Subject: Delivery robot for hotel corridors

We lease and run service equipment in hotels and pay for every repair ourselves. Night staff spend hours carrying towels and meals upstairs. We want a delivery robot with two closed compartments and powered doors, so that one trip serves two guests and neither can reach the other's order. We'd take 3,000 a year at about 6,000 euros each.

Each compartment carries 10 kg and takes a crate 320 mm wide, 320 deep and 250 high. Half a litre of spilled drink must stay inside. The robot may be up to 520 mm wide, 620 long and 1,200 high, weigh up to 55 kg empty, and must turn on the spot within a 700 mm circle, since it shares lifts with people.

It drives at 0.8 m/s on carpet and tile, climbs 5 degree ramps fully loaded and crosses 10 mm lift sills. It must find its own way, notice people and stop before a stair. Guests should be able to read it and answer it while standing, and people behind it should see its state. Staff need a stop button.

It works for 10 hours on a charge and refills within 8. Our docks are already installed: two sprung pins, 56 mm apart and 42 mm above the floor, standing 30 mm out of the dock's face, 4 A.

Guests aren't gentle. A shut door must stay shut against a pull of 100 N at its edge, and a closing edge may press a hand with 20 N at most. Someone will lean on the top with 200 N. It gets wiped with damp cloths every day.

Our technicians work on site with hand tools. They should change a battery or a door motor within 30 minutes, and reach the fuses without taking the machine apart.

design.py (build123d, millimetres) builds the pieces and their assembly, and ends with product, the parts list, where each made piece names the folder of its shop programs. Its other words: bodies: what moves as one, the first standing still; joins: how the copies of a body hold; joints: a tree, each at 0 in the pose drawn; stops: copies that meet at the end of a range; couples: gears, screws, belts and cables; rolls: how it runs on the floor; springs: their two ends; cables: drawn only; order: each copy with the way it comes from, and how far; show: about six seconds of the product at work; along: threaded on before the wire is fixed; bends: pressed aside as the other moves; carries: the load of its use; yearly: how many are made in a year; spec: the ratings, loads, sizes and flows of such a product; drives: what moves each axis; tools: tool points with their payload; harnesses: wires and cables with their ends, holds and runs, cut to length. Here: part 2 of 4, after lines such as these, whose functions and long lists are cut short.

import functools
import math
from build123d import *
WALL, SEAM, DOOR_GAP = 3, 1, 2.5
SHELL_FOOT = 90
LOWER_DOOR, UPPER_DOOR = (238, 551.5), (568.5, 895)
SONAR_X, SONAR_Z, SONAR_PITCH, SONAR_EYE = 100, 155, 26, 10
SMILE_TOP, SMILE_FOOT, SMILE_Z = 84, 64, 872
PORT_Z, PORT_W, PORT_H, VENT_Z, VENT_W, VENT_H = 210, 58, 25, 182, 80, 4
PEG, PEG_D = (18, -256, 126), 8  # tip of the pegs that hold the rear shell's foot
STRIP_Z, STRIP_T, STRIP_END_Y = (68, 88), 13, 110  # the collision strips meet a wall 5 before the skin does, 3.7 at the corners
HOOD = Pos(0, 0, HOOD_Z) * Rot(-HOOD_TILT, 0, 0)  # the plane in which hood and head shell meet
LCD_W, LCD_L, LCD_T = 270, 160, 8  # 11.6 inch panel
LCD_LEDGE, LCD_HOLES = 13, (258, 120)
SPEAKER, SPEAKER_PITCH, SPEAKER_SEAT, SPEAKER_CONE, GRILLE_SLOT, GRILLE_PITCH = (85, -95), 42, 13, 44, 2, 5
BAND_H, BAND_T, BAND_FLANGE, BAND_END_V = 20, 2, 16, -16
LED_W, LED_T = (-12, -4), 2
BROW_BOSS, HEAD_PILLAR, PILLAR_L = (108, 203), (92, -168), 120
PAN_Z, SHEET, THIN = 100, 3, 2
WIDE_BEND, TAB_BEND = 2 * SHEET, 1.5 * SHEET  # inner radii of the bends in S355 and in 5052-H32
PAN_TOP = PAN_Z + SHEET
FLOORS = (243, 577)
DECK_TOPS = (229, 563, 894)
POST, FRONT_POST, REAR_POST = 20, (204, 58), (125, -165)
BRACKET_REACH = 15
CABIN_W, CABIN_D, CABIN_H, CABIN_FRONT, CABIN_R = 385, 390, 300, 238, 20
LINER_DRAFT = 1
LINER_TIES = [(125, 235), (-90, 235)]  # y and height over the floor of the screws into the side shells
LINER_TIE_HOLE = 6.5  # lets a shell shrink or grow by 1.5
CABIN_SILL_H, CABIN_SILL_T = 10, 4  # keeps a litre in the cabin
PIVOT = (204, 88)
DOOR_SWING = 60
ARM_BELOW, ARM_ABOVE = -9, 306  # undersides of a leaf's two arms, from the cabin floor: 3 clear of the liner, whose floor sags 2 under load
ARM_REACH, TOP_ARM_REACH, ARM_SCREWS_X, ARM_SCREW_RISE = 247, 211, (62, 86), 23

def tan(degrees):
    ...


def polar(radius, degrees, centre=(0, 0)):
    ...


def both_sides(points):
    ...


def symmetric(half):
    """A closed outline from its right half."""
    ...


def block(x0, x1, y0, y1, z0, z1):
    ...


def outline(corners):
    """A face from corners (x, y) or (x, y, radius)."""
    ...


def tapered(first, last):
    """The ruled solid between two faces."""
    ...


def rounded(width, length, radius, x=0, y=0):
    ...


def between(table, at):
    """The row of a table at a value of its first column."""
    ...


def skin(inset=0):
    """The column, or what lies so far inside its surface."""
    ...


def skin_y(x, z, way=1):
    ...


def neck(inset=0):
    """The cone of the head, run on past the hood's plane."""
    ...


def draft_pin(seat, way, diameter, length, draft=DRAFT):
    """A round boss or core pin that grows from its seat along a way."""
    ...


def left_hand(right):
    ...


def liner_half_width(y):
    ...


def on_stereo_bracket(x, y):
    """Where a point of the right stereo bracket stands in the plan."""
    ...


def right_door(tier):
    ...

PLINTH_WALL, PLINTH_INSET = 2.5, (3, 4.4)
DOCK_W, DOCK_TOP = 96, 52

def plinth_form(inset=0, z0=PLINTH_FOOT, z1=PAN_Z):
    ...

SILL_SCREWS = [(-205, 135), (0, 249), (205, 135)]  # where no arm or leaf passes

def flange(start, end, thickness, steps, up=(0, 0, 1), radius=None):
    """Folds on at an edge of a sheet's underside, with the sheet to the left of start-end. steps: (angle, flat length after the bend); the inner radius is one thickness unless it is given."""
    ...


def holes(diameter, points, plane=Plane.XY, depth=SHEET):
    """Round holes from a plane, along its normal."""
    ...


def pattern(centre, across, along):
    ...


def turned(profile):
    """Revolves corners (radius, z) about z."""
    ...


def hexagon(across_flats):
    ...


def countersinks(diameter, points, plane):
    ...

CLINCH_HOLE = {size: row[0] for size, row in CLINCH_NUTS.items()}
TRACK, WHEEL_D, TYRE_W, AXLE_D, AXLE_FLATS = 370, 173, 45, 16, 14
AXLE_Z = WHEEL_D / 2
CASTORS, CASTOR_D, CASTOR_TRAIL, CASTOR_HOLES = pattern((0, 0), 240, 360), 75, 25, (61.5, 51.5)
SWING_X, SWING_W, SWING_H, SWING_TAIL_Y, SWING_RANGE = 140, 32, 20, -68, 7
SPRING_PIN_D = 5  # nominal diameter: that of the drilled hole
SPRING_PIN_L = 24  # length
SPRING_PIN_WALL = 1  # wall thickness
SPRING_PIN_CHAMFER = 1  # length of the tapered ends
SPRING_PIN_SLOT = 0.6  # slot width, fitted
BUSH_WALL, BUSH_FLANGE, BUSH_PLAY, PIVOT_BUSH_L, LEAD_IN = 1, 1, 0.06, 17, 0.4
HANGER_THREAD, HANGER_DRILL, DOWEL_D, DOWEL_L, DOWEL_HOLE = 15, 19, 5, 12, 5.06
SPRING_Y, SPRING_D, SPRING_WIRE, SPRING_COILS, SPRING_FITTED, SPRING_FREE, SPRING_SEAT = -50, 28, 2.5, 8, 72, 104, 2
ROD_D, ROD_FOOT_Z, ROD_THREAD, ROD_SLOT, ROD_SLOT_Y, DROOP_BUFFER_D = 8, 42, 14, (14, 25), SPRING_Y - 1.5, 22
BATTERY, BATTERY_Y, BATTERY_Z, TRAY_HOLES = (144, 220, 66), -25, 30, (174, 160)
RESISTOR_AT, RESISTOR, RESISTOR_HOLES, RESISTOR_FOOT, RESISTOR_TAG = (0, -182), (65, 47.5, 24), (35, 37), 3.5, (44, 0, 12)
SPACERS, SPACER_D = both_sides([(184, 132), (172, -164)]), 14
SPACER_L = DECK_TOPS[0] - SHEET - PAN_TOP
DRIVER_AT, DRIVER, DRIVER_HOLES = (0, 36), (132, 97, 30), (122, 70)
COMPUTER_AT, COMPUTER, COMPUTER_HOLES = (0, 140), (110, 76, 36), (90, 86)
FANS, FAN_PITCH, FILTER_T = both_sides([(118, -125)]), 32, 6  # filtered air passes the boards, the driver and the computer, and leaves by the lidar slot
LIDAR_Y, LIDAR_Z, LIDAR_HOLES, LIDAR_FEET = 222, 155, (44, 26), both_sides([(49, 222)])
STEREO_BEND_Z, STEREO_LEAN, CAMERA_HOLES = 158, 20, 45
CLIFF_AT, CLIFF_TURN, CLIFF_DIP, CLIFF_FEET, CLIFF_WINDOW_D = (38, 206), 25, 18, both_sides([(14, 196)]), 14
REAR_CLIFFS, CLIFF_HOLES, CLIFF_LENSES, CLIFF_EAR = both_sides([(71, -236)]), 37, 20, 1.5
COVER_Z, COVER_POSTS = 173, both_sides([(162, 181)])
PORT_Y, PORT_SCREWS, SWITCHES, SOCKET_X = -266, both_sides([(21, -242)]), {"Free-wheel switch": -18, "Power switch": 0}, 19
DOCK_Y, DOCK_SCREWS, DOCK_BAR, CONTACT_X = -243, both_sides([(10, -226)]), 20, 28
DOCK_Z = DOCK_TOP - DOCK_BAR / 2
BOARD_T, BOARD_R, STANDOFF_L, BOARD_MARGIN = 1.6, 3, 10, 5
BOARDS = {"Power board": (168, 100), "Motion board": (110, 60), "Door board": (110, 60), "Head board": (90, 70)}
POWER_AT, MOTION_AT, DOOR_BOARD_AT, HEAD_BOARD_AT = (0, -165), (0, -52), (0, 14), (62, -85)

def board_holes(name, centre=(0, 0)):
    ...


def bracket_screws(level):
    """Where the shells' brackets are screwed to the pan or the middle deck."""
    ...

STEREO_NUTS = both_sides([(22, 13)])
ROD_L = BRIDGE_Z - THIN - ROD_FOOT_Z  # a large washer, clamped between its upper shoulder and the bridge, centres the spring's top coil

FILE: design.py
def make_guide_rod():
    with BuildPart() as rod:
        lower = [(0, -ROD_THREAD), (2.3, -ROD_THREAD), (3, 0.7 - ROD_THREAD), (3, -2), (2.3, -2), (2.3, 0), (ROD_D / 2, 0)]  # M6 with its relief
        turned([*lower, *[(r, ROD_L - z) for r, z in lower[::-1]]])
    return rod.part


def tube(outside, inside, length):
    with BuildPart() as piece:
        turned([(inside / 2, 0), (outside / 2, 0), (outside / 2, length), (inside / 2, length)])
    return piece.part


def make_suspension_spring():
    return tube(SPRING_D, SPRING_D - 2 * SPRING_WIRE, SPRING_FITTED)


SPACER_THREAD, SPACER_DRILL = 15, 19


def make_deck_spacer():
    with BuildPart() as spacer:
        lower = [(0, SPACER_DRILL), (2.5, SPACER_DRILL), (2.5, SPACER_THREAD), (3, SPACER_THREAD), (3, 0), (SPACER_D / 2 - 0.5, 0), (SPACER_D / 2, 0.5)]
        turned([*lower, *[(r, SPACER_L - z) for r, z in lower[::-1]]])
    return spacer.part


def make_shell_bracket():
    """The foot lies on z = 0; the upright's outer face, at x = 0, meets a shell's boss. The slot takes up the shell's shrinkage."""
    with BuildPart() as bracket:
        extrude(outline([(-2 * THIN, -8), (-2 * THIN, 8), (-BRACKET_REACH - 8, 8, 3), (-BRACKET_REACH - 8, -8, 3)]), THIN)
        flange((-2 * THIN, -8, 0), (-2 * THIN, 8, 0), THIN, [(90, BRACKET_REACH + 4)])
        fillet(bracket.edges().filter_by(Axis.X).group_by(Axis.Z)[-1], 3)
        holes(CLINCH_HOLE[4], [(-BRACKET_REACH, 0)])
        extrude(Plane.YZ * rounded(3.9, 6.5, 1.5, y=BRACKET_REACH), -THIN, mode=Mode.SUBTRACT)
    return bracket.part


def make_lidar_bracket():
    rise = LIDAR_Z - THIN - PAN_TOP
    with BuildPart() as bracket:
        extrude(rounded(66, 40, 0), THIN)
        for way in (-1, 1):
            flange((way * 33, -way * 20, 0), (way * 33, way * 20, 0), THIN, [(-90, rise - 3 * THIN), (90, 18)])
        holes(3.4, pattern((0, 0), *LIDAR_HOLES))
        holes(3.4, [(x, y - LIDAR_Y) for x, y in LIDAR_FEET], Plane.XY.offset(-rise))
    return bracket.part


def leaning_face(centre, radius, angle, reach):
    """The seat of a camera: on a flange that leaves a bend about centre (y, z), looking at an angle above the level."""
    y, z = polar(reach, angle + 90, polar(radius, angle, centre))
    return Plane((0, y, z), x_dir=(1, 0, 0), z_dir=(0, *polar(1, angle)))


STEREO_SEAT = leaning_face((-2 * THIN, STEREO_BEND_Z - PAN_TOP), 2 * THIN, STEREO_LEAN, 22)
SONAR_HOLES_Z, SONAR_HOLES = SONAR_Z - 8, 30


def make_stereo_bracket():
    """Origin on the pan, under the upright's front face."""
    with BuildPart() as bracket:
        extrude(outline([(29, THIN), (29, 20, 3), (-29, 20, 3), (-29, THIN)]), THIN)
        flange((-29, THIN, 0), (29, THIN, 0), THIN, [(90, STEREO_BEND_Z - PAN_TOP - 2 * THIN), (-STEREO_LEAN, 30)])
        holes(3.4, both_sides([(CAMERA_HOLES / 2, 0)]), STEREO_SEAT.offset(-THIN))
        holes(3.4, both_sides([(SONAR_HOLES / 2, SONAR_HOLES_Z - PAN_TOP)]), Plane.XZ)
        holes(CLINCH_HOLE[4], STEREO_NUTS)
    return bracket.part


CLIFF_PLACES = {side: Pos(side * CLIFF_AT[0], CLIFF_AT[1]) * Rot(0, 0, -side * CLIFF_TURN) for side in (-1, 1)}
CLIFF_SEATS = {side: place * leaning_face((0, -2 * THIN), 2 * THIN, -CLIFF_DIP, -14.5).location for side, place in CLIFF_PLACES.items()}


def cliff_windows():
    """x and z at which the front sensors' lenses look through the plinth."""
    seat, wall = Plane(Pos(0, 0, PAN_Z) * CLIFF_SEATS[1]), skin_y(0, SHELL_FOOT) - PLINTH_INSET[0] - PLINTH_WALL
    lenses = [seat.from_local_coords((x, 0, 0)) for x in (-CLIFF_LENSES / 2, CLIFF_LENSES / 2)]
    return both_sides([(round(p.X, 1), round(p.Z, 1)) for p in (lens + seat.z_dir * ((wall - lens.Y) / seat.z_dir.Y) for lens in lenses)])


def make_cliff_bracket():
    """In the pan's plan, with z = 0 on its underside. Each wing aims a sensor forward, outward and down."""
    def corner(side, x, y, z=0):
        return tuple((CLIFF_PLACES[side] * Pos(x, y, z)).position)
    half = CLIFF_HOLES / 2 + 4.5
    with BuildPart() as bracket:
        extrude(outline(symmetric([(*corner(1, x, y)[:2], r) for x, y, r in ((-half, -12, 2), (-half, 0, 0), (half, 0, 0), (half, -9, 3))])), -THIN)
        for side, seat in CLIFF_SEATS.items():
            flange(corner(side, half, 0, -THIN), corner(side, -half, 0, -THIN), THIN, [(-90 - CLIFF_DIP, 20)])
            holes(3, both_sides([(CLIFF_HOLES / 2, 0)]), Plane(seat).offset(-THIN))
        holes(3.4, CLIFF_FEET, Plane.XY.offset(-THIN))
    return bracket.part


COVER_TOP, COVER_WALL = DECK_TOPS[0] - SHEET - 0.5, 2.5


def ahead_of_lidar_wall(inset, z0, z1):
    """What lies in front of the V-shaped wall that closes the lidar slot."""
    def ahead(z):
        y = inset - (z - COVER_Z) * tan(1)
        return Plane.XY.offset(z) * outline(symmetric([(45, 183.5 + y, 40), (260, 127.5 + y), (260, 300)]))
    return tapered(ahead(z0), ahead(z1))


def cover_form(inset=0, past=0):
    def edge(z):
        g = (z - COVER_Z) * tan(1) - inset
        return Plane.XY.offset(z) * outline(symmetric([(80, 255 + g, 150), (155 + g, 233 + g, 60), (193 + g, 172 + g, 10), (209 + g, 150 + g, 3), (211 + g, 100)]))
    return (tapered(edge(COVER_Z - 1), edge(COVER_TOP + 2)) & ahead_of_lidar_wall(inset, COVER_Z + inset, COVER_TOP + past)).solid()


def make_lidar_cover():
    with BuildPart() as cover:
        add(cover_form())
        add(ahead_of_lidar_wall(COVER_WALL, COVER_Z + COVER_WALL, COVER_TOP + 1), mode=Mode.SUBTRACT)
        extrude(Plane.XY.offset(COVER_Z) * rounded(63, 100, 5, y=LIDAR_Y + 18.5), SHEET, mode=Mode.SUBTRACT)
        window = [on_stereo_bracket(*p) for p in ((46.5, 60), (-46.5, 60), (-46.5, -28), (46.5, -48))]
        for side in (-1, 1):  # room for a stereo camera and its plug
            extrude(Plane.XY.offset(COVER_Z) * outline([(side * x, y, 5) for x, y in window]), SHEET, mode=Mode.SUBTRACT)
        holes(3.6, COVER_POSTS, Plane.XY.offset(COVER_Z))
    return cover.part


def make_port_bracket():
    """Origin on the pan, under the upright's back face."""
    with BuildPart() as bracket:
        extrude(outline([(32, 2 * THIN), (32, 31, 3), (-32, 31, 3), (-32, 2 * THIN)]), THIN)
        flange((-32, 2 * THIN, 0), (32, 2 * THIN, 0), THIN, [(90, PORT_Z + 14 - PAN_TOP)])
        fillet(bracket.edges().filter_by(Axis.Y).group_by(Axis.Z)[-1], 3)
        holes(3.4, [(x, y - PORT_Y) for x, y in PORT_SCREWS])
        holes(12.2, [(SOCKET_X, PORT_Z - PAN_TOP)], Plane.XZ.offset(-THIN))
        holes(12, both_sides([(PEG[0], PEG[2] - PAN_TOP)]), Plane.XZ.offset(-THIN))
        extrude([Plane.XZ * rounded(13, 19.2, 0, x, PORT_Z - PAN_TOP) for x in SWITCHES.values()], -THIN, mode=Mode.SUBTRACT)  # cut-outs of 21 x 15 rockers
    return bracket.part


def make_dock_bracket():
    """Origin under the pan, over the hanging leg's back face."""
    with BuildPart() as bracket:
        extrude(outline([(20, 2 * SHEET), (20, 25, 3), (-20, 25, 3), (-20, 2 * SHEET)]), -SHEET)
        flange((-20, 2 * SHEET, -SHEET), (20, 2 * SHEET, -SHEET), SHEET, [(-90, PAN_Z - DOCK_Z + 2)])
        holes(4.5, [(x, y - DOCK_Y) for x, y in DOCK_SCREWS], Plane.XY.offset(-SHEET))
        holes(4.5, [(x, DOCK_Z - PAN_Z) for x, y in DOCK_SCREWS], Plane.XZ.offset(-SHEET))
    return bracket.part


CONTACT_HOLES = both_sides([(11, 0)])
CONTACT_SCREWS = both_sides([(CONTACT_X + x, y) for x, y in CONTACT_HOLES])


def make_contact_block():
    with BuildPart() as bar:
        extrude(rounded(DOCK_W, DOCK_BAR, 0), DOCK_BAR)
        holes(4, [(x, 0) for x, y in DOCK_SCREWS], depth=DOCK_BAR)
        holes(3, CONTACT_SCREWS, depth=DOCK_BAR)
        holes(7, both_sides([(CONTACT_X, 0)]), depth=DOCK_BAR)  # clear of a terminal stud and its nut
    return bar.part


SINK_D = 6.8  # for ISO 10642 M3


def make_dock_contact():
    with BuildPart() as contact:
        extrude(rounded(36, 16, 3), SHEET)
        countersinks(SINK_D, [(0, 0), *CONTACT_HOLES], Plane.XY.offset(SHEET))
    return contact.part


# ---------------------------------------------------------------- door drive
# A solenoid bolt stands through the driven arm of each shut leaf, and stays there without current. A cord behind the rear shell draws it by hand.
# The sector drives the arm through a slip clutch: disc springs press it onto a friction washer, as far as the spigot's shoulder lets the nut go.
# It passes 1.8 N m and slips at 2, at any angle, so a forced leaf spares the worm, and the motor finds its place again by running the leaf against a stop.
MODULE, PINION_TEETH, SECTOR_TEETH, BACKLASH = 1, 22, 66, 0.12
PINION_W, HUB_D, HUB_FLAT, HUB_L, SECTOR_W, PINION_WAY = 5, 16, 6.5, 6, 3, 168
SECTOR_WAY, LINING_D, LINING_T = PINION_WAY + DOOR_SWING / 2, 18, 1
DISCS, DISC_T, DISC_FREE, DISC_SQUEEZE = 5, 0.7, 1, 0.2  # 594 N
DISC_FITTED = DISC_FREE - DISC_SQUEEZE
MESH_PLAY, FITTED_M3, FITTED_M5 = 0.1, 3.1, 5.1  # close holes in plate, deck and post hold the gears' centres to 0.25
PINION_AT = polar(MODULE * (PINION_TEETH + SECTOR_TEETH) / 2 + MESH_PLAY, PINION_WAY, PIVOT)
MOTOR_SHAFT_D, MOTOR_SHAFT_L, MOTOR_FLAT, MOTOR_MIDDLE, MOTOR_BOSS = 6, 14, 2.5, -8.5, 10
MOTOR_HOLES, PLATE_HOLES, PLATE_STANDOFF = pattern((MOTOR_MIDDLE, 0), 33, 18), pattern((MOTOR_MIDDLE, 0), 33, 42), 8
FLAG_R, FLAG_WAY, FLAG_W = 90, 247, 12
FLAG_TIP = polar(FLAG_R, FLAG_WAY)
END_SENSORS = [polar(FLAG_R, FLAG_WAY - swing, PIVOT) for swing in (0, DOOR_SWING)]
SENSOR_SCREW = -11
ARM_HUB = 10.5
CRANK_X, CRANK_EDGE = ARM_SCREWS_X[0] + 3, [(ARM_SCREWS_X[1] - PIVOT[0], 28), (ARM_HUB, ARM_HUB - 1)]
LOCK_AT, LOCK, LOCK_HOLES, LOCK_EYE = ((CRANK_X + ARM_SCREWS_X[1]) / 2, 140), (22, 26, 30), [(0, -18), (0, 18)], (7, -16, -9)
BOLT_D, BOLT_OUT, BOLT_STROKE, BOLT_HOLE = 10, 13.5, 7, 11.5
PROP_D, PROP_L, BUFFER_D = 7.1, 14, 11  # clinch standoffs that prop the floors and, with a rubber sleeve, stop the arms
SHAFT_D, SHAFT_THREAD, SHAFT_DRILL, ARM_SQUARE = 14, 13, 17, 10  # bright bar h9
SHAFT_L, SQUARE_L, SHAFT_SQUARE = ARM_ABOVE - ARM_BELOW - SHEET, SHEET - 0.2, ARM_SQUARE + 0.03
SPIGOT_D, SPIGOT_END = 5.8, SHEET + LINING_T + SECTOR_W + DISCS * DISC_FITTED
STUD_END, STUD_RELIEF = SPIGOT_END + 7.5, 1.5
# The shaft slides in two plastic bushes, so each block finds its screws. The leaf hangs on the upper bush's flange, and the lower one floats.
SLEEVE_L, BEARING_W, BEARING_SEAT, END_FLOAT = 15, 5, SHAFT_D + 2 * BUSH_WALL, 1  # seat H7
BLOCK_FOOT, BLOCK_L, BLOCK_SCREWS = 10, 36, (12, 28)
BLOCK_REACH = PIVOT[1] - FRONT_POST[1] - POST / 2
BLOCK_RISE = ARM_BELOW + SHEET + SLEEVE_L + BUSH_FLANGE


def involute_teeth(teeth, numbers):
    """The edges of 20 degree teeth, from the middle of the gap before the first to that after the last."""
    pitch = MODULE * teeth / 2
    base, root, tip, step = pitch * math.cos(math.radians(20)), pitch - 1.25 * MODULE, pitch + MODULE, 360 / teeth

    def half(r):
        roll = math.acos(min(base / r, 1))
        return math.degrees((math.pi * MODULE / 2 - BACKLASH) / 2 / pitch + tan(20) - math.radians(20) - math.tan(roll) + roll)
    flank, edges = (max(base, root), pitch, tip), []
    for middle in (k * step for k in numbers):
        for way in (-1, 1):
            points = [polar(r, middle + way * half(r)) for r in flank]
            foot = polar(root, middle + way * half(root))
            edges += [Edge.make_three_point_arc(*points), Edge.make_line(foot, polar(root, middle + way * step / 2))]
            edges += [Edge.make_line(foot, points[0])] if base > root else []
        edges.append(Edge.make_line(polar(tip, middle - half(tip)), polar(tip, middle + half(tip))))
    return edges


def d_shaft(play, z0, z1):
    """The motor's 6 mm shaft along its flat."""
    return Solid.make_cylinder(MOTOR_SHAFT_D / 2 + play, z1 - z0, Plane.XY.offset(z0)) - block(MOTOR_FLAT + play, 4, -4, 4, z0, z1)


def pinion_plan():
    return Face(Wire(involute_teeth(PINION_TEETH, range(PINION_TEETH))))


def pinion_hub(z0, z1):
    """Round, with a flat for the set screw."""
    return Solid.make_cylinder(HUB_D / 2, z1 - z0, Plane.XY.offset(z0)) - block(HUB_FLAT, HUB_D, -HUB_D, HUB_D, z0, z1)


def make_door_pinion(tapped=True):
    """The hub lies under z = 0, the teeth over it."""
    tip = MODULE * (PINION_TEETH / 2 + 1)
    with BuildPart() as pinion:
        extrude(pinion_plan(), PINION_W, dir=(0, 0, 1))
        revolve(Plane.XZ * outline([(tip - 2.6, PINION_W), (tip + 0.5, PINION_W), (tip + 0.5, PINION_W - 0.8)]), Axis.Z, mode=Mode.SUBTRACT)  # lead-in
        add(pinion_hub(-HUB_L, 0))
        add(d_shaft(0.05, -HUB_L, PINION_W), mode=Mode.SUBTRACT)
        if tapped:
            holes(3, [(0, -HUB_L / 2)], Plane.YZ, HUB_D)
    return pinion.part


SECTOR_ROOT, SECTOR_HALF, SECTOR_BORE = MODULE * (SECTOR_TEETH / 2 - 1.25), 7.5 * 360 / SECTOR_TEETH, 6


def sector_plan():
    waist = [polar(21, way * (SECTOR_HALF - 8)) for way in (1, -1)]  # clears the post
    nose = [polar(LINING_D / 2, way * (SECTOR_HALF + 55)) for way in (1, -1)]
    flanks = [edge for way, w, p in zip((1, -1), waist, nose) for edge in Wire.make_polygon([polar(SECTOR_ROOT, way * SECTOR_HALF), w, p], close=False).edges()]
    return Face(Wire([*involute_teeth(SECTOR_TEETH, range(-7, 8)), *flanks, Edge.make_three_point_arc(nose[0], (-LINING_D / 2, 0), nose[1])]))


def make_door_sector():
    with BuildPart() as sector:
        extrude(sector_plan(), SECTOR_W, dir=(0, 0, 1))
        holes(SECTOR_BORE, [(0, 0)], depth=SECTOR_W)
    return sector.part


def make_motor_plate():
    """Motor, plate and pinion come off as one. The motor's boss is its pilot."""
    with BuildPart() as plate:
        extrude(rounded(45, 54, 5, x=MOTOR_MIDDLE), THIN)
        holes(MOTOR_BOSS + 0.1, [(0, 0)])
        holes(3.4, MOTOR_HOLES)
        holes(FITTED_M3, PLATE_HOLES[::3])
        holes(3.4, PLATE_HOLES[1:3])
    return plate.part


def make_door_shaft():
    """z = 0 is the driven arm's seat. Beyond its square come the sector's spigot and an M4 stud; the other end is tapped M5."""
    with BuildPart() as shaft:
        neck_z = -SPIGOT_END - STUD_RELIEF
        stud = [(0, -STUD_END), (1.5, -STUD_END), (2, 0.5 - STUD_END), (2, neck_z), (1.5, neck_z), (1.5, -SPIGOT_END), (SPIGOT_D / 2, -SPIGOT_END), (SPIGOT_D / 2, -SQUARE_L), (SHAFT_D / 2 - LEAD_IN, -SQUARE_L), (SHAFT_D / 2, LEAD_IN - SQUARE_L)]
        tapped_end = [(SHAFT_D / 2, LEAD_IN), (SHAFT_D / 2 - LEAD_IN, 0), (2.5, 0), (2.5, SHAFT_THREAD), (2.1, SHAFT_THREAD), (2.1, SHAFT_DRILL), (0, SHAFT_DRILL)]
        turned([*stud, *[(r, SHAFT_L + SQUARE_L - z) for r, z in tapped_end]])
        add([Rot(0, 0, 90 * k) * block(-SHAFT_D, SHAFT_D, SHAFT_SQUARE / 2, SHAFT_D, z, z + SQUARE_L) for z in (-SQUARE_L, SHAFT_L) for k in range(4)], mode=Mode.SUBTRACT)
    return shaft.part


BLOCK_SECTION = [(-BLOCK_REACH, 0), (POST / 2, 0), (POST / 2, BEARING_W), (BLOCK_FOOT - BLOCK_REACH + 1, BEARING_W), (BLOCK_FOOT - BLOCK_REACH, BEARING_W + 1), (BLOCK_FOOT - BLOCK_REACH, BLOCK_L), (-BLOCK_REACH, BLOCK_L)]


def make_bearing_block():
    with BuildPart() as piece:
        extrude(Plane.YZ * outline(BLOCK_SECTION), POST / 2, both=True)
        holes(BEARING_SEAT, [(0, 0)], depth=BEARING_W)
        chamfer(piece.edges().filter_by(GeomType.CIRCLE).sort_by(Axis.Z)[0], LEAD_IN)
        holes(5, [(0, z) for z in BLOCK_SCREWS], Plane.XZ.offset(BLOCK_REACH - BLOCK_FOOT), BLOCK_FOOT)
    return piece.part


def door_arm(reach, fold, flag):
    """A right arm about its pivot. The crank clears the side shell's edge; a driven arm has a flag for the two end sensors and a hole for the bolt."""
    (x0, x1), front = (x - PIVOT[0] for x in ARM_SCREWS_X), reach - PIVOT[1] - SHEET - WIDE_BEND
    (x, y), half, crank, hub = FLAG_TIP, FLAG_W / 2, CRANK_X - PIVOT[0], ARM_HUB
    spur = [(x - half, -7, 8), (x - half, y - half, 5), (x + half, y - half, 5), (x + FLAG_W, -9, 4)] * flag
    with BuildPart() as arm:
        extrude(outline([(hub, -hub - 1.5, hub), (*CRANK_EDGE[1], hub), (*CRANK_EDGE[0], 14), (x1, front - 25, 20), (x1 + 8, front - 7, 10), (x1 + 8, front), (x0 - 8, front), (x0 - 8, front - 7, 10), (crank, front - 29, 20), (crank, 4, 30), *spur]), SHEET)
        flange((x1 + 8, front, 0), (x0 - 8, front, 0), SHEET, [(fold * 90, ARM_SCREW_RISE + 4 - WIDE_BEND)], radius=WIDE_BEND)
        extrude(rounded(ARM_SQUARE, ARM_SQUARE, 0), SHEET, mode=Mode.SUBTRACT)
        holes(4.2, [(x, ARM_SCREW_RISE if fold > 0 else SHEET - ARM_SCREW_RISE) for x in (x0, x1)], Plane.XZ.offset(PIVOT[1] - reach))
        if flag:
            holes(BOLT_HOLE, [(LOCK_AT[0] - PIVOT[0], LOCK_AT[1] - PIVOT[1])])
            holes(BUFFER_D + 4, [(FLAG_STOPS[1][0] - PIVOT[0], FLAG_STOPS[1][1] - PIVOT[1])])  # notch that clears the flag's stop
    return arm.part


def make_bottom_right_arm():
    return door_arm(ARM_REACH, 1, True)


def make_bottom_left_arm():
    return left_hand(make_bottom_right_arm())


def make_top_right_arm():
    return door_arm(TOP_ARM_REACH, -1, True)


def make_top_left_arm():
    return left_hand(make_top_right_arm())


def make_middle_right_arm():
    """Under the upper right leaf and, turned over, on top of the lower left one."""
    return door_arm(ARM_REACH, 1, False)


def make_middle_left_arm():
    return left_hand(make_middle_right_arm())


# ---------------------------------------------------------------- tower
POST_L, POST_LIP, POST_CORE, POST_THREAD = DECK_TOPS[2] - SHEET - DECK_TOPS[0], 1.8, 4.2, 16
POST_SIDE = [(9, -10), (10, -9), (10, -3.1), (8.2, -3.1), (8.2, -5.5), (6.6, -5.5), (3.9, -2.8), (3.9, 2.8), (6.6, 5.5), (8.2, 5.5), (8.2, 3.1), (10, 3.1)]  # 20 series, slot 6
POST_SECTION = [(x * c - y * s, x * s + y * c) for c, s in ((1, 0), (0, 1), (-1, 0), (0, -1)) for x, y in POST_SIDE]
POST_HOLES = [floor + z - DECK_TOPS[0] for floor in FLOORS for step in BLOCK_SCREWS for z in (BLOCK_RISE + END_FLOAT + step, CABIN_H - BLOCK_RISE - step)]
TAB_DROP, RISER_X = 15, 55
TAB_Z = DECK_TOPS[1] - SHEET - TAB_DROP
TAB_HOLE = TAB_Z - DECK_TOPS[0]
LINER_BACK, LINER_SCREWS_Z, LINER_RIB_X, LAMP_Z = CABIN_FRONT - CABIN_D, (50, 235), 32, 256
CEILING_FRONT, GUIDES_Z = 198, (40, 120, 200)
BEAM, BEAM_WALL, BEAM_END = 20, 2, 213
STUB_X, STUB_Y, STUB_L, STUB_SCREWS = 42, FRONT_POST[1] + BEAM / 2, 118, (22, 108)
FRAME_SCREWS = both_sides([(STUB_X, STUB_Y + y) for y in STUB_SCREWS])
TABLET_AT, TABLET, TABLET_HOLES = (-72, -80), (90, 64, 24), (100, 50)
DEPTH_Y, DEPTH_DIP, DEPTH_FEET = 181, 35, both_sides([(18, 169)])
DEPTH_SEAT = leaning_face((0, 2 * THIN), 2 * THIN, -DEPTH_DIP, 22.5)


def post(cross_holes, face):
    with BuildPart() as profile:
        extrude(outline(POST_SECTION), POST_L)
        holes(POST_CORE, [(0, 0)], depth=POST_L)
        for z in (0, POST_L - POST_THREAD):
            holes(5, [(0, 0)], Plane.XY.offset(z), POST_THREAD)
        holes(FITTED_M5, [(0, z) for z in cross_holes], face.offset(-POST / 2), POST)
    return profile.part


def make_front_post():
    return post([*POST_HOLES, TAB_HOLE], Plane.XZ)


def make_rear_post():
    return post([TAB_HOLE], Plane.YZ)


def swung_open(x, y):
    """Where a point of a right arm stands when its leaf is open."""
    return polar(math.hypot(x, y), math.degrees(math.atan2(y, x)) - DOOR_SWING, PIVOT)


PLATE_SCREWS = both_sides([(PINION_AT[0] + x, PINION_AT[1] + y) for x, y in PLATE_HOLES])
LOCK_SCREWS = both_sides([(LOCK_AT[0] + x, LOCK_AT[1] + y) for x, y in LOCK_HOLES])
SENSOR_SCREWS = both_sides([(x + SENSOR_SCREW, y) for x, y in END_SENSORS])
FLOOR_PROPS = both_sides([(60, -70), (130, -60), (80, 50)])
SHUT_STOPS = {place: both_sides([(CRANK_X - BUFFER_D / 2, y)]) for place, y in (("floor", 200), ("middle", 180), ("top", 160))}
FLAG_STOPS = both_sides([swung_open(FLAG_TIP[0] - (FLAG_W + BUFFER_D) / 2, FLAG_TIP[1])])
CRANK_STOPS = both_sides([swung_open(-70, between(CRANK_EDGE, -70)[0] + BUFFER_D / 2)])
DRIVE_STOPS = [SHUT_STOPS[place] + FLAG_STOPS for place in ("floor", "top")]
RAIL_Y, RAIL_SCREWS = FRONT_POST[1] - POST / 2 - SHEET, both_sides([(55, 61), (175, 61)])


def door_drive_holes(tier):
    """What the lower and the top deck share: posts, door motors, locks, end sensors, stops and the door board."""
    holes(FITTED_M5, both_sides([FRONT_POST]))
    holes(5.5, both_sides([REAR_POST]))
    holes(BOLT_D + 0.6, both_sides([LOCK_AT]))
    holes(MODULE * (PINION_TEETH + 2) + 3, both_sides([PINION_AT]))
    holes(8.4, both_sides(END_SENSORS))
    holes(3, SENSOR_SCREWS + LOCK_SCREWS)
    holes(PROP_D, DRIVE_STOPS[tier])
    holes(4.2, board_holes("Door board", DOOR_BOARD_AT) + PLATE_SCREWS)  # clinch standoffs


def pivot_notch(edge):
    """Open to the side, so that a door shaft comes out with the decks in place."""
    x, y = PIVOT[0] - 9, PIVOT[1] + 5
    return [(edge, y + edge - x, 3), (x, y, 8), (x, PIVOT[1] - 9, 8)]


def cable_notch(rear_edge):
    return [(RISER_X + 18, rear_edge, 3), (RISER_X + 18, LINER_BACK + 6, 6)]


def make_lower_deck():
    """Of steel, since the whole tower stands on its overhangs."""
    side = FRONT_POST[0] + POST / 2 - 3
    with BuildPart() as deck:
        extrude(outline(symmetric([(75, 266, 200), (166, 239, 80), (208, 172, 120), *pivot_notch(215), (208, 79, 2), (208, 72, 1.5), (side, 72), (side, -90), (208, -90, 1.5), (208, -118), (194, -179, 14), *cable_notch(-179)])), SHEET)
        flange((side, -90, 0), (side, 72, 0), SHEET, [(-90, 13)], radius=WIDE_BEND)
        flange((-side, 72, 0), (-side, -90, 0), SHEET, [(-90, 13)], radius=WIDE_BEND)
        door_drive_holes(0)
        holes(PROP_D, FLOOR_PROPS)
        holes(6.6, SPACERS)
    return deck.part


def make_middle_deck():
    side = REAR_POST[0] - POST / 2 - SHEET - TAB_BEND
    with BuildPart() as deck:
        round_front_post = [(218, 73, 2), (191, 73, 2), (191, RAIL_Y, 2), (213, RAIL_Y, 2)]
        round_rear_post = [(140, -187, 3), (140, -152, 2), (side - 4, -152, 1.5), (side - 4, -156, 1.5), (side, -156), (side, -174)]
        extrude(outline(symmetric([(75, 263, 200), (166, 236, 80), (208, 170, 120), *round_front_post, (213, -110, 60), (194, -187, 6), *round_rear_post, *cable_notch(-174)])), SHEET)
        for a, b in (((side, -174), (side, -156)), ((-side, -156), (-side, -174))):
            flange((*a, 0), (*b, 0), SHEET, [(-90, TAB_DROP + 8 - TAB_BEND)], radius=TAB_BEND)
        holes(CLINCH_HOLE[5], [(REAR_POST[1], -TAB_DROP)], Plane.YZ.offset(-REAR_POST[0]), 2 * REAR_POST[0])
        holes(3, SILL_SCREWS)
        holes(3.4, RAIL_SCREWS)
        holes(4.5, bracket_screws(DECK_TOPS[1]) + CRANK_STOPS)
        holes(PROP_D, FLOOR_PROPS + SHUT_STOPS["floor"] + SHUT_STOPS["middle"])
    return deck.part

def make_cross_rail():
    """Carries the middle deck from one front post to the other. Drawn lying on its web, with the deck's underside at y = 0."""
    inner, outer, top = FRONT_POST[0] - POST / 2 - 4, FRONT_POST[0] + POST / 2 - 1, -2 * SHEET
    with BuildPart() as rail:
        extrude(outline(symmetric([(inner, top), (inner, top - 2, 1), (outer, top - 2, 3), (outer, -TAB_DROP - 8, 3), (inner, -TAB_DROP - 8, 10), (inner - 20, -17, 20)])), SHEET)
        flange((inner, top, 0), (-inner, top, 0), SHEET, [(90, 19)])
        holes(5, both_sides([(FRONT_POST[0], -TAB_DROP)]))
        holes(3, [(x, y - RAIL_Y) for x, y in RAIL_SCREWS], Plane.XZ)
    return rail.part


def beam_section():
    return rounded(BEAM, BEAM, BEAM_WALL, y=BEAM / 2) - rounded(BEAM - 2 * BEAM_WALL, BEAM - 2 * BEAM_WALL, 0, y=BEAM / 2)


def make_head_beam():
    """Lies on the top deck from one front post to the other. The mitres open its ends for the posts' screws."""
    with BuildPart() as beam:
        extrude(Plane.YZ * beam_section(), BEAM_END, both=True)
        extrude(Plane.XZ * outline(symmetric([(BEAM_END, 0), (BEAM_END - BEAM, BEAM)])), BEAM, both=True, mode=Mode.INTERSECT)
        holes(5.5, both_sides([(FRONT_POST[0], 0)]), depth=BEAM_WALL)
    return beam.part


def make_beam_stub():
    """Welded to the head beam; the top deck's overhang, with the screen on it, hangs on two of them."""
    with BuildPart() as stub:
        extrude(Plane.XZ * beam_section(), -STUB_L)
        holes(4, [(0, y) for y in STUB_SCREWS], depth=BEAM_WALL)
    return stub.part


def make_top_deck():
    with BuildPart() as deck:
        extrude(outline(symmetric([(50, 186, 4), (50, 227, 3), (115, 221, 100), (168, 190, 70), (199, 135, 120), *pivot_notch(206), (213, 79, 4), (213, 46, 3), (190, 46, 4), (190, -10, 100), (177, -105, 100), (143, -178, 10), *cable_notch(-178)])), SHEET)
        door_drive_holes(1)
        holes(4.2, board_holes("Head board", HEAD_BOARD_AT))
        holes(4.5, both_sides([BROW_BOSS, HEAD_PILLAR]))
        holes(5, FRAME_SCREWS)
        holes(CLINCH_HOLE[4], DEPTH_FEET)
        holes(3, pattern(TABLET_AT, *TABLET_HOLES))
    return deck.part


def make_depth_bracket():
    """Origin on the top deck, under the start of the bend."""
    with BuildPart() as bracket:
        extrude(outline([(29, 0), (-29, 0), (-29, -20, 3), (29, -20, 3)]), THIN)
        flange((29, 0, 0), (-29, 0, 0), THIN, [(90 - DEPTH_DIP, 30)])
        holes(3.4, both_sides([(CAMERA_HOLES / 2, 0)]), DEPTH_SEAT.offset(-THIN))
        holes(4.5, [(x, y - DEPTH_Y) for x, y in DEPTH_FEET])
    return bracket.part


def ceiling(y):
    return CABIN_H - (CEILING_FRONT - y) * tan(2 * LINER_DRAFT)


def liner_form(inset=0):
    """The liner's box, run on past its mouth. The floor is level, so the ceiling has the draft of both."""
    def section(y):
        return Plane.XZ.offset(-y) * rounded(2 * (liner_half_width(y) - inset), ceiling(y) + 2 * (WALL - inset), CABIN_R + WALL - inset, y=ceiling(y) / 2)
    box = tapered(section(LINER_BACK - WALL + inset), section(CABIN_FRONT + 10 + inset))
    return box.fillet(9 - inset, box.faces().sort_by(Axis.Y)[0].edges())


def liner_mouth(z, front, side):
    return Plane.XY.offset(z) * outline(symmetric([(140, front, 40), (200, side), (200, -200)]))


def divider_guides():
    """Pairs of fins on the back wall: a funnel 20 wide that ends in the divider's groove."""
    fin = [(1.8, -1), (1.9, 6), (10, 17), (11.5, 17), (12, -1)]
    blades = [tapered(*[Plane.XZ.offset(-LINER_BACK - y) * rounded(30, t, 0, y=z) for y, t in ((-1, 2.2), (17, 1.2))]) for z in GUIDES_Z]
    return [blade & Solid.extrude(outline([(side * x, LINER_BACK + y) for x, y in fin]), (0, 0, CABIN_H)) for blade in blades for side in (-1, 1)]


def make_cabin_liner(drilled=True):
    """z = 0 is the cabin's floor."""
    drop = FLOORS[0] - DECK_TOPS[0]
    with BuildPart() as liner:
        add(liner_form())
        for x in (-LINER_RIB_X, LINER_RIB_X):  # runners that carry the floor on the deck
            add(tapered(Plane.XZ.offset(-50) * rounded(1.2, drop - 1, 0, x, -(drop + 1) / 2), Plane.XZ.offset(-CABIN_FRONT) * rounded(4.5, drop - 1, 0, x, -(drop + 1) / 2)))
        add(liner_form(WALL), mode=Mode.SUBTRACT)
        if drilled:
            holes(LINER_TIE_HOLE, LINER_TIES, Plane.YZ.offset(-200), 400)
        add(tapered(liner_mouth(-drop - 1, CABIN_FRONT + 2, 184), liner_mouth(CABIN_H + 8, CEILING_FRONT - 1, 140)), mode=Mode.INTERSECT)
        add(divider_guides())
        extrude(Plane.XY.offset(CABIN_H - 5) * outline(symmetric([(1.8, CEILING_FRONT - 20), (2, CEILING_FRONT - 10), (11, CEILING_FRONT + 2)])), 10, mode=Mode.SUBTRACT)  # flared notch for the divider's tab
        add(draft_pin((0, LINER_BACK - WALL, CABIN_H / 2), (0, -1, 0), 6, 2.4, -1))  # stub of the sprue
        back = Plane.XZ.offset(-LINER_BACK)
        holes(5.6, both_sides([(REAR_POST[0], z) for z in LINER_SCREWS_Z]), back)
        holes(10.5, [(0, LAMP_Z)], back)
    return liner.part


def make_cabin_sill():
    """Cemented across the liner's mouth, where the liner's core leaves no room for a lip. Two fins take the divider's foot."""
    def behind(foot, top):
        return tapered(*[liner_mouth(z, CABIN_FRONT - back, 181.5 - 1.3 * back) for z, back in ((-1, foot), (CABIN_SILL_H, top))])
    with BuildPart() as sill:
        add(behind(0, 0.2))
        add(behind(CABIN_SILL_T, CABIN_SILL_T - 1), mode=Mode.SUBTRACT)
        for side in (-1, 1):
            add(tapered(*[Plane.XY.offset(z) * rounded(t, length, 0, side * x, CABIN_FRONT - 2.5 - length / 2) for z, x, t, length in ((-1, 3.3, 3.4, 14), (CABIN_SILL_H, 4.1, 1.4, 13))]))
        add(liner_form(WALL), mode=Mode.INTERSECT)
    return sill.part


DIVIDER_LIFT = CABIN_SILL_H + 0.5


def make_divider():
    """Drawn flat: x is the cabin's y, and y its height. It goes in over the sill and drops behind it."""
    back, front, top = LINER_BACK + 1, CABIN_FRONT - CABIN_SILL_T - 0.5, lambda y: ceiling(y) - DIVIDER_LIFT - 0.5
    tab = [(CEILING_FRONT - 1, CABIN_H + 2.5, 2), (CEILING_FRONT - 19, CABIN_H + 2.5, 2), (CEILING_FRONT - 19, top(CEILING_FRONT - 19))]
    lamp = [(back + 9, top(back + 9), 7), (back + 9, LAMP_Z - 18 - DIVIDER_LIFT, 3), (back, LAMP_Z - 18 - DIVIDER_LIFT, 3)]
    with BuildPart() as divider:
        extrude(outline([(back, 0, 7), (front, 0, 2), *tab, *lamp]), WALL)
        extrude(rounded(24, 80, 12, 180, CABIN_H / 2), WALL, mode=Mode.SUBTRACT)  # grip
    return divider.part


FUSE_PEG = (-31, 43)


def board(name, pegs=()):
    with BuildPart() as bare:
        extrude(rounded(*BOARDS[name], BOARD_R), BOARD_T)
        holes(3.2, board_holes(name))
        if pegs:
            holes(2.4, pegs)
    return bare.part


def make_power_board():
    return board("Power board", [FUSE_PEG])


def make_motion_board():
    return board("Motion board")


def make_door_board():
    return board("Door board")


def make_head_board():
    return board("Head board")


# ---------------------------------------------------------------- bought units
AXLE_END = SWING_X - SWING_W / 2 - TRACK / 2  # the hub motor's own z runs outward from the tyre's middle
DOOR_MOTOR_TAIL, SCREEN_BOX = -74, (120, 60, 22)
UP, DOWN, AHEAD, BACK, RIGHT, LEFT = (0, 0, 1), (0, 0, -1), (0, 1, 0), (0, -1, 0), (1, 0, 0), (-1, 0, 0)
SIDES = {-1: "left", 1: "right"}
MOUTHS = {  # width, height and depth of a socket
    "USB-A": (12.5, 5.1, 9), "USB-C": (8.6, 2.8, 6.5), "RJ45": (12, 8.5, 12), "XT60": (16, 8.4, 7), "MR30": (11.9, 5.7, 6), "Micro-Fit 2": (7.1, 4.2, 6),
    "JST XH 7": (20, 5.9, 5), **{f"JST PH {pins}": (2 * pins + 2, 4.7, 4.5) for pins in (3, 4, 6, 8)}}
SOCKETS = {  # kind, middle of the mouth, way out, row of pins
    "Wheel driver": {
        "supply": ("XT60", (-40, 10, DRIVER[2]), UP, RIGHT), "CAN": ("JST PH 3", (30, -30, DRIVER[2]), UP, RIGHT),
        **{f"{hand} {name}": (kind, (side * (DRIVER[0] / 2 - 11), y, 20), (side, 0, 0), AHEAD) for side, hand in SIDES.items() for name, kind, y in (("phases", "MR30", 38), ("encoder", "JST PH 8", 20))}},
    "Navigation computer": {
        name: (kind, (side * COMPUTER[0] / 2, y, 20), (side, 0, 0), AHEAD) for name, kind, side, y in (
            ("network", "RJ45", -1, -24), ("lidar", "USB-A", -1, 0), ("left camera", "USB-A", -1, 22), ("supply", "Micro-Fit 2", 1, -20), ("serial", "JST PH 4", 1, -2), ("right camera", "USB-A", 1, 22))},
    "Screen computer": {
        "supply": ("JST XH 7", (TABLET[0] / 2, 0, 14), RIGHT, AHEAD), "screen": ("USB-C", (36, 15, TABLET[2]), UP, AHEAD), "depth camera": ("USB-A", (6, TABLET[1] / 2, 10), AHEAD, RIGHT),
        "network": ("RJ45", (17, -TABLET[1] / 2, 12), BACK, RIGHT), "rear camera": ("JST PH 4", (36, -TABLET[1] / 2, 16), BACK, RIGHT)},
    "Door motor": {"": ("JST PH 6", (DOOR_MOTOR_TAIL, 0, -17), LEFT, AHEAD)},
    "Lidar": {"": ("USB-C", (0, -30, 9), BACK, RIGHT)},
    "Stereo camera": {"": ("USB-C", (37, 0, 0), DOWN, AHEAD)},
    "Sonar": {"": ("JST PH 4", (0, -14, 12), BACK, RIGHT)},
    "Cliff sensor": {"": ("JST PH 3", (0, -12.4, -5), BACK, RIGHT)},
    "Rear camera": {"": ("JST PH 4", (0, -6, -14), DOWN, RIGHT)},
    "Touchscreen": {"": ("USB-C", (-36, -SCREEN_BOX[1] - 5, -17), BACK, RIGHT)}}


def cut_sockets(name):
    for kind, mouth, out, row in SOCKETS[name].values():
        (width, height, depth), face = MOUTHS[kind], Plane(mouth, x_dir=row, z_dir=out)
        extrude(face * rounded(width, height, 0), -depth, mode=Mode.SUBTRACT)
        extrude(face.offset(-1) * rounded(0.75 * width, 0.7, 0), 1 - depth)  # its contacts


def make_hub_motor_stator():
    with BuildPart() as stator:
        turned([(0, AXLE_END), (AXLE_D / 2, AXLE_END), (AXLE_D / 2, AXLE_END + SWING_W), (10, AXLE_END + SWING_W), (10, -13), (58, -13), (58, 13), (0, 13)])
        add([block(-9, 9, y, y + 3, AXLE_END, AXLE_END + SWING_W) for y in (AXLE_FLATS / 2, -AXLE_FLATS / 2 - 3)], mode=Mode.SUBTRACT)
    return stator.part


def make_hub_motor_rotor():
    half = TYRE_W / 2
    with BuildPart() as rotor:
        turned([(0, 13.3), (58.5, 13.3), (58.5, -13.3), (10.05, -13.3), (10.05, -half), (24, -half), (30, 3 - half), (62, 3 - half), (64, -half), (70, -half), (70, half), (64, half), (62, half - 3), (30, half - 3), (24, half), (0, half)])
        add([Solid.make_cylinder(3.5, 2.5, Plane((*polar(55, 60 * k), half - 3))) for k in range(6)])  # heads of the cover's screws
    return rotor.part


def make_tyre():
    with BuildPart() as tyre:
        turned([(70, -TYRE_W / 2), (AXLE_Z, -TYRE_W / 2, 8), (AXLE_Z, TYRE_W / 2, 8), (70, TYRE_W / 2)])
        for z in (-7, 7):
            revolve(Plane.XZ * rounded(4, 2.5, 0, AXLE_Z, z), Axis.Z, mode=Mode.SUBTRACT)
    return tyre.part


def make_castor_plate():
    with BuildPart() as plate:
        extrude(rounded(77, 67, 6), -2.5)
        holes(6.6, pattern((0, 0), *CASTOR_HOLES), Plane.XY.offset(-SHEET))
        turned([(0, -1), (18, -1), (18, -2.5), (23, -6.9), (5, -6.9), (5, -14.2), (7.4, -14.2), (4.8, -16.6), (0, -16.6)])  # ball race and king pin
    return plate.part


CASTOR_AXLE = (-CASTOR_TRAIL, CASTOR_D / 2 - PAN_Z)


def make_castor_fork():
    y, z = CASTOR_AXLE
    with BuildPart() as fork:
        extrude(Plane.XZ * rounded(37, 200, 6, y=-111.5), 50, both=True)
        extrude(Plane.XZ * rounded(32, 195, 3.5, y=-111.5), 50, both=True, mode=Mode.SUBTRACT)
        extrude(Plane.YZ * outline([(25, -10), (25, -20), (y + 4, z - 12, 9), (y - 13, z - 8, 9), (-25, -10)]), 20, both=True, mode=Mode.INTERSECT)
        turned([(0, -12), (25, -11.5), (23, -7), (0, -7)])
        holes(10.2, [(0, 0)], Plane.XY.offset(-15), 9)
        add(Solid.make_cylinder(4, 37, Plane((-18.5, y, z), z_dir=(1, 0, 0))))
        for way in (-1, 1):
            extrude(Plane((way * 18.5, y, z), z_dir=(way, 0, 0)) * hexagon(12), 1.8)
    return fork.part


def make_castor_wheel():
    with BuildPart() as wheel:
        half = [(4.1, 15.8), (9, 15.8), (9, 6), (25, 6), (28, 12.5), (CASTOR_D / 2, 12.5, 4)]
        turned([*half, *[(r, -z, *rest) for r, z, *rest in half[::-1]]])
    return wheel.part


def make_door_motor():
    """Worm gear motor 46 x 32 with a Hall encoder on its tail; the mounting face is z = 0."""
    with BuildPart() as motor:
        extrude(rounded(46, 32, 3, x=MOTOR_MIDDLE), -25)
        add(Solid.make_cylinder(MOTOR_BOSS / 2, 0.8))
        add(Solid.make_cylinder(12.2, 32, Plane((-31, 0, -12.5), z_dir=(-1, 0, 0))))
        add(Solid.make_cylinder(11.5, 12, Plane((DOOR_MOTOR_TAIL, 0, -12.5), z_dir=(1, 0, 0))))
        holes(6.1, [(0, 0)], Plane.XY.offset(-22), 23)
        holes(3, MOTOR_HOLES, Plane.XY.offset(-5), 5)
        cut_sockets("Door motor")
    return motor.part


def make_door_motor_shaft():
    with BuildPart() as shaft:
        turned([(0, -21.9), (MOTOR_SHAFT_D / 2, -21.9), (MOTOR_SHAFT_D / 2, MOTOR_SHAFT_L - 0.4), (MOTOR_SHAFT_D / 2 - 0.4, MOTOR_SHAFT_L), (0, MOTOR_SHAFT_L)])
        add(block(MOTOR_FLAT, 4, -4, 4, MOTOR_SHAFT_L - 11, MOTOR_SHAFT_L), mode=Mode.SUBTRACT)
    return shaft.part


def make_end_sensor():
    """Its nose looks along +z through the deck, and the flag passes 1.5 from it."""
    with BuildPart() as sensor:
        turned([(0, -12), (5, -12), (5, 0), (4, 0), (4, 6.5), (0, 6.5)])
        extrude(rounded(21, 10, 4, x=SENSOR_SCREW / 2), -SHEET)
        holes(3.3, [(SENSOR_SCREW, 0)], Plane.XY.offset(-SHEET))
    return sensor.part


def make_door_lock():
    """Its flange lies on z = 0. The release lever has an eye at each end, for a right or a left leaf."""
    with BuildPart() as lock:
        extrude(rounded(*LOCK[:2], 2), -LOCK[2])
        extrude(rounded(LOCK[0], 44, 3), -THIN)
        for way in (-1, 1):
            extrude(Plane.XY.offset(LOCK_EYE[2]) * rounded(5, 12, 2, LOCK_EYE[0], way * (LOCK_EYE[1] + 6)), 1, both=True)
        holes(BOLT_D + 0.1, [(0, 0)], Plane.XY.offset(-18 - BOLT_STROKE), 18 + BOLT_STROKE)
        holes(3.4, LOCK_HOLES, Plane.XY.offset(-THIN))
    return lock.part


def make_lock_bolt():
    """The bevel looks along +x, at the edge of the closing arm; the shut arm bears on the round side."""
    with BuildPart() as bolt:
        turned([(0, -18), (BOLT_D / 2, -18), (BOLT_D / 2, BOLT_OUT, 0.5), (0, BOLT_OUT)])
        extrude(Plane.XZ * outline([(-3, BOLT_OUT), (6, BOLT_OUT), (6, BOLT_OUT - 9 * tan(38))]), BOLT_D, both=True, mode=Mode.SUBTRACT)
    return bolt.part


def make_cliff_sensor():
    """Its back lies on z = 0, and it looks along -z."""
    with BuildPart() as sensor:
        extrude(rounded(44.5, 7.5, 3.7), -CLIFF_EAR)
        extrude(rounded(29.5, 13, 0.5), -13.5)
        extrude(rounded(10, 12.4, 0, y=-6.2), -8.5)
        holes(7, both_sides([(CLIFF_LENSES / 2, 0)]), Plane.XY.offset(-13.5), 0.8)
        holes(3.2, both_sides([(CLIFF_HOLES / 2, 0)]), Plane.XY.offset(-CLIFF_EAR))
        cut_sockets("Cliff sensor")
    return sensor.part


def make_brake_resistor():
    """Wound in a finned aluminium housing, whose foot lies on z = 0."""
    (length, width, height), (tip, _, axis) = RESISTOR, RESISTOR_TAG
    with BuildPart() as resistor:
        extrude(rounded(length, width, 0), RESISTOR_FOOT)
        extrude(rounded(length, 26, 0), height)
        add([block(-length, length, y - 1, y + 1, height - 3, height) for y in range(-10, 11, 4)], mode=Mode.SUBTRACT)
        add(Solid.make_cylinder(1.5, 2 * tip, Plane((-tip, 0, axis), z_dir=RIGHT)))
        holes(4.4, pattern((0, 0), *RESISTOR_HOLES), depth=RESISTOR_FOOT)
    return resistor.part


def make_disc_spring():
    """A pack of DIN 2093 A 12.5 in series, squeezed as it is fitted: every second disc is turned over."""
    section = [(5.75, 0), (6.25, 0), (6.25, DISC_T), (3.6, DISC_FITTED), (3.1, DISC_FITTED), (3.1, DISC_FITTED - DISC_T)]
    with BuildPart() as pack:
        for k in range(DISCS):
            turned([(r, k * DISC_FITTED + (DISC_FITTED - z if k % 2 else z)) for r, z in section])
    return pack.part


def make_set_screw():
    with BuildPart() as piece:
        turned([(0, -4), (1.15, -4), (1.5, -3.65), (1.5, 0), (0, 0)])
        extrude(hexagon(1.5), -1.5, mode=Mode.SUBTRACT)
    return piece.part


def flanged_bush(shaft, length):
    """The flange stands on z = 0."""
    bore, outside, tip = (shaft + BUSH_PLAY) / 2, shaft / 2 + BUSH_WALL, BUSH_FLANGE - length
    with BuildPart() as bush:
        turned([(bore, BUSH_FLANGE), (outside + 3, BUSH_FLANGE), (outside + 3, 0), (outside, 0), (outside, tip + 0.8), (outside - 0.3, tip), (bore, tip)])
    return bush.part


def make_spring_pin_pin():
    with BuildPart() as pin:
        with Locations((0, 0, -SPRING_PIN_L / 2)):
            Cylinder(SPRING_PIN_D / 2, SPRING_PIN_L)
            chamfer(pin.edges().filter_by(GeomType.CIRCLE), SPRING_PIN_CHAMFER, 0.5 * SPRING_PIN_WALL)
            Cylinder(SPRING_PIN_D / 2 - SPRING_PIN_WALL, SPRING_PIN_L, mode=Mode.SUBTRACT)
        with Locations((0, -SPRING_PIN_D / 2, -SPRING_PIN_L / 2)):
            Box(SPRING_PIN_SLOT, SPRING_PIN_D, SPRING_PIN_L, mode=Mode.SUBTRACT)
    return pin.part


def make_dowel():
    r = DOWEL_D / 2
    with BuildPart() as pin:
        turned([(0, 0), (r - 0.5, 0), (r, 0.5), (r, DOWEL_L - 0.5), (r - 0.5, DOWEL_L), (0, DOWEL_L)])
    return pin.part


def make_battery():
    with BuildPart() as pack:
        extrude(rounded(*BATTERY[:2], 0), BATTERY[2])
        fillet(pack.edges(), 4)
    return pack.part


def make_battery_pad():
    with BuildPart() as pad:
        extrude(rounded(80, 160, 5), PAN_Z - BATTERY_Z - BATTERY[2])  # 6 thick, drawn as squeezed
    return pad.part


def finned_case(name, size, flange_size, screws, hole, fins):
    with BuildPart() as case:
        extrude(rounded(*flange_size, 3), SHEET)
        extrude(rounded(*size[:2], 3), size[2])
        add([block(x - 1.5, x + 1.5, -size[1], size[1], size[2] - 5, size[2]) for x in range(-fins, fins + 1, 6)], mode=Mode.SUBTRACT)
        holes(hole, pattern((0, 0), *screws))
        cut_sockets(name)
    return case.part


def make_wheel_driver():
    return finned_case("Wheel driver", (DRIVER[0] - 22, *DRIVER[1:]), DRIVER[:2], DRIVER_HOLES, 3.4, 12)


def make_navigation_computer():
    return finned_case("Navigation computer", COMPUTER, (COMPUTER[0], COMPUTER[1] + 20), COMPUTER_HOLES, 3.4, 48)


def make_screen_computer():
    with BuildPart() as case:
        add(finned_case("Screen computer", TABLET, (TABLET[0] + 20, TABLET[1]), TABLET_HOLES, 3.4, 24))
        add([Solid.make_cylinder(3.175, 8, Plane((*p, TABLET[2]))) for p in AERIAL_JACKS])  # SMA
    return case.part


AERIAL_JACKS = [(-36, -22), (-36, 22)]


def make_aerial():
    with BuildPart() as aerial:
        turned([(0, 7), (3.175, 7), (3.175, 0), (5, 0), (5, 14), (4, 48, 3), (0, 48)])
    return aerial.part


def make_lidar():
    with BuildPart() as lidar:
        extrude(rounded(60, 60, 6), 48)
        turned([(0, 48), (28, 48), (28, 56), (26, 57), (25, 70, 2), (0, 70)])
        holes(3, pattern((0, 0), *LIDAR_HOLES), depth=6)
        cut_sockets("Lidar")
    return lidar.part


def make_stereo_camera():
    """Its back lies on z = 0."""
    with BuildPart() as camera:
        extrude(rounded(90, 25, 9), 25)
        holes(9, [(-30, 0), (20, 0), (33, 0), (-8, 0)], Plane.XY.offset(24.4))
        holes(3, both_sides([(CAMERA_HOLES / 2, 0)]), depth=6)
        cut_sockets("Stereo camera")
    return camera.part


def make_sonar():
    """Its back lies on z = 0, its eyes on the x axis."""
    with BuildPart() as sonar:
        extrude(rounded(44, 22, 3, y=-3), 24)
        add([Solid.make_cylinder(SONAR_EYE / 2, 43, Plane((x, 0, 0))) for x in (-SONAR_PITCH / 2, SONAR_PITCH / 2)])
        holes(3, both_sides([(SONAR_HOLES / 2, SONAR_HOLES_Z - SONAR_Z)]), depth=6)
        cut_sockets("Sonar")
    return sonar.part


def make_rear_camera():
    with BuildPart() as camera:
        extrude(rounded(26, 26, 3), -14)
        turned([(0, 0), (6.5, 0), (6.5, 2.6), (3, 2.6), (3, 2), (0, 2)])
        cut_sockets("Rear camera")
    return camera.part


def make_touchscreen():
    """Its face lies on z = 0, its controller behind it."""
    with BuildPart() as screen:
        extrude(rounded(LCD_W, LCD_L, 3), -LCD_T)
        holes(3, pattern((0, 0), *LCD_HOLES), Plane.XY.offset(-LCD_T), 5)
        extrude(rounded(*SCREEN_BOX[:2], 3, y=-SCREEN_BOX[1] / 2 - 5), -SCREEN_BOX[2])
        cut_sockets("Touchscreen")
    return screen.part


def make_led_strip():
    """Stuck round the head shell, it shines outward into the light band's skirt."""
    with BuildPart() as strip:
        add(neck(-LED_T) & HOOD * block(-250, 250, -300, BAND_END_V - 14, *LED_W))
        add(neck(-0.03), mode=Mode.SUBTRACT)
    return strip.part


def collision_strip(way):
    with BuildPart() as strip:
        add(plinth_form(-STRIP_T, *STRIP_Z))
        add([plinth_form(-0.03, STRIP_Z[0] - 1, STRIP_Z[1] + 1), block(-300, 300, *sorted((way * STRIP_END_Y, -way * 300)), 0, 100)], mode=Mode.SUBTRACT)
    return strip.part


def door_lip(tier):
    """Stuck to the meeting edge of a right leaf. It is 3.4 thick, and the left leaf squeezes it by 26%."""
    z0, z1 = (LOWER_DOOR, (UPPER_DOOR[0], SMILE_Z - DOOR_GAP))[tier]
    with BuildPart() as lip:
        add(skin(0.3) & block(DOOR_GAP / 2 - 3.4, DOOR_GAP, 0, 300, z0 + 1, z1 - 1))
        add(skin(WALL - 0.2), mode=Mode.SUBTRACT)
        add(right_door(tier), mode=Mode.SUBTRACT)
    return lip.part


def make_cabin_lamp():
    with BuildPart() as lamp:
        turned([(0, -8), (5, -8), (5, 0), (15, 0), (15, 6, 4), (0, 6)])
    return lamp.part


def make_speaker():
    """It lies on its face, the magnet upward."""
    with BuildPart() as speaker:
        extrude(rounded(52, 52, 5), SHEET)
        turned([(0, 0), (24, 0), (24, 4), (15, 13), (18, 13), (18, 23, 1), (0, 23)])
        add(Solid.make_cone(SPEAKER_CONE / 2, 7, 8), mode=Mode.SUBTRACT)
        holes(4, pattern((0, 0), SPEAKER_PITCH, SPEAKER_PITCH))
    return speaker.part


def make_fan():
    with BuildPart() as fan:
        extrude(rounded(40, 40, 3), 10)
        holes(37.4, [(0, 0)], depth=10)
        add(Solid.make_cylinder(10.5, 9.5))
        add([Rot(0, 0, 120 * k) * block(9, 19.5, -1, 1, 0, 2) for k in range(3)])
        add([Rot(0, 0, 360 / 7 * k) * Pos(0, 0, 6) * Rot(35, 0, 0) * block(9, 17.5, -4, 4, -0.4, 0.4) for k in range(7)])
        holes(3.5, pattern((0, 0), FAN_PITCH, FAN_PITCH), depth=10)
    return fan.part


def make_fan_filter():
    """A frame on z = 0, with a mat under a grille that clips off."""
    with BuildPart() as guard:
        extrude(rounded(40, 40, 3), SHEET)
        turned([(0, 0), (19, 0), (19, FILTER_T, 1), (0, FILTER_T)])
        extrude([rounded(3, 2 * math.sqrt(16 ** 2 - x ** 2), 1, x) for x in range(-14, 15, 4)], FILTER_T, mode=Mode.SUBTRACT)
        holes(3.4, pattern((0, 0), FAN_PITCH, FAN_PITCH))
    return guard.part


STOP_TABS, STOP_DEEP, STOP_TRAVEL = pattern((0, 0), 8.8, 13.3), 28, 4


def make_stop_button():
    with BuildPart() as body:
        turned([(0, -9.5), (8, -9.5), (8, 0), (10, 0), (10, 5, 1.2), (6.6, 5), (6.6, 0), (0, 0)])
    return body.part


def make_stop_contacts():
    with BuildPart() as contacts:
        extrude(Plane.XY.offset(-9.5) * rounded(20, 20, 2), -6)
        extrude(Plane.XY.offset(-15.5) * rounded(17.3, 17.8, 0), 15.5 - STOP_DEEP)
        add([block(x - 1.4, x + 1.4, y - 0.25, y + 0.25, -STOP_DEEP - 6, -STOP_DEEP) for x, y in STOP_TABS])
    return contacts.part


def make_stop_nut():
    """As it sits behind a panel of 2."""
    with BuildPart() as ring_nut:
        turned([(8, -6), (10, -6), (10, -2), (8, -2)])
        holes(2, [polar(10, 30 * k) for k in range(12)], Plane.XY.offset(-6), 4)
    return ring_nut.part


def make_stop_head():
    with BuildPart() as head:
        turned([(0, 4.2), (6.56, 4.2), (6.56, 13), (15, 13, 1.5), (15, 27, 7), (0, 27)])
    return head.part


def make_rocker_switch():
    with BuildPart() as switch:
        extrude(rounded(21, 15, 1), 2)
        extrude(rounded(19, 12.8, 0), -12.5)
        extrude(Plane.XZ * outline([(-8, 2), (8, 2), (8, 5), (0, 3), (-8, 2.5)]), 5, both=True)
        extrude(Plane.XZ * outline(symmetric([(10.1, -2.05), (9.4, -8)])), 2.5, both=True)  # latches
        add([block(x - 0.4, x + 0.4, -2.4, 2.4, -20, -12) for x in (0, 7)])
    return switch.part
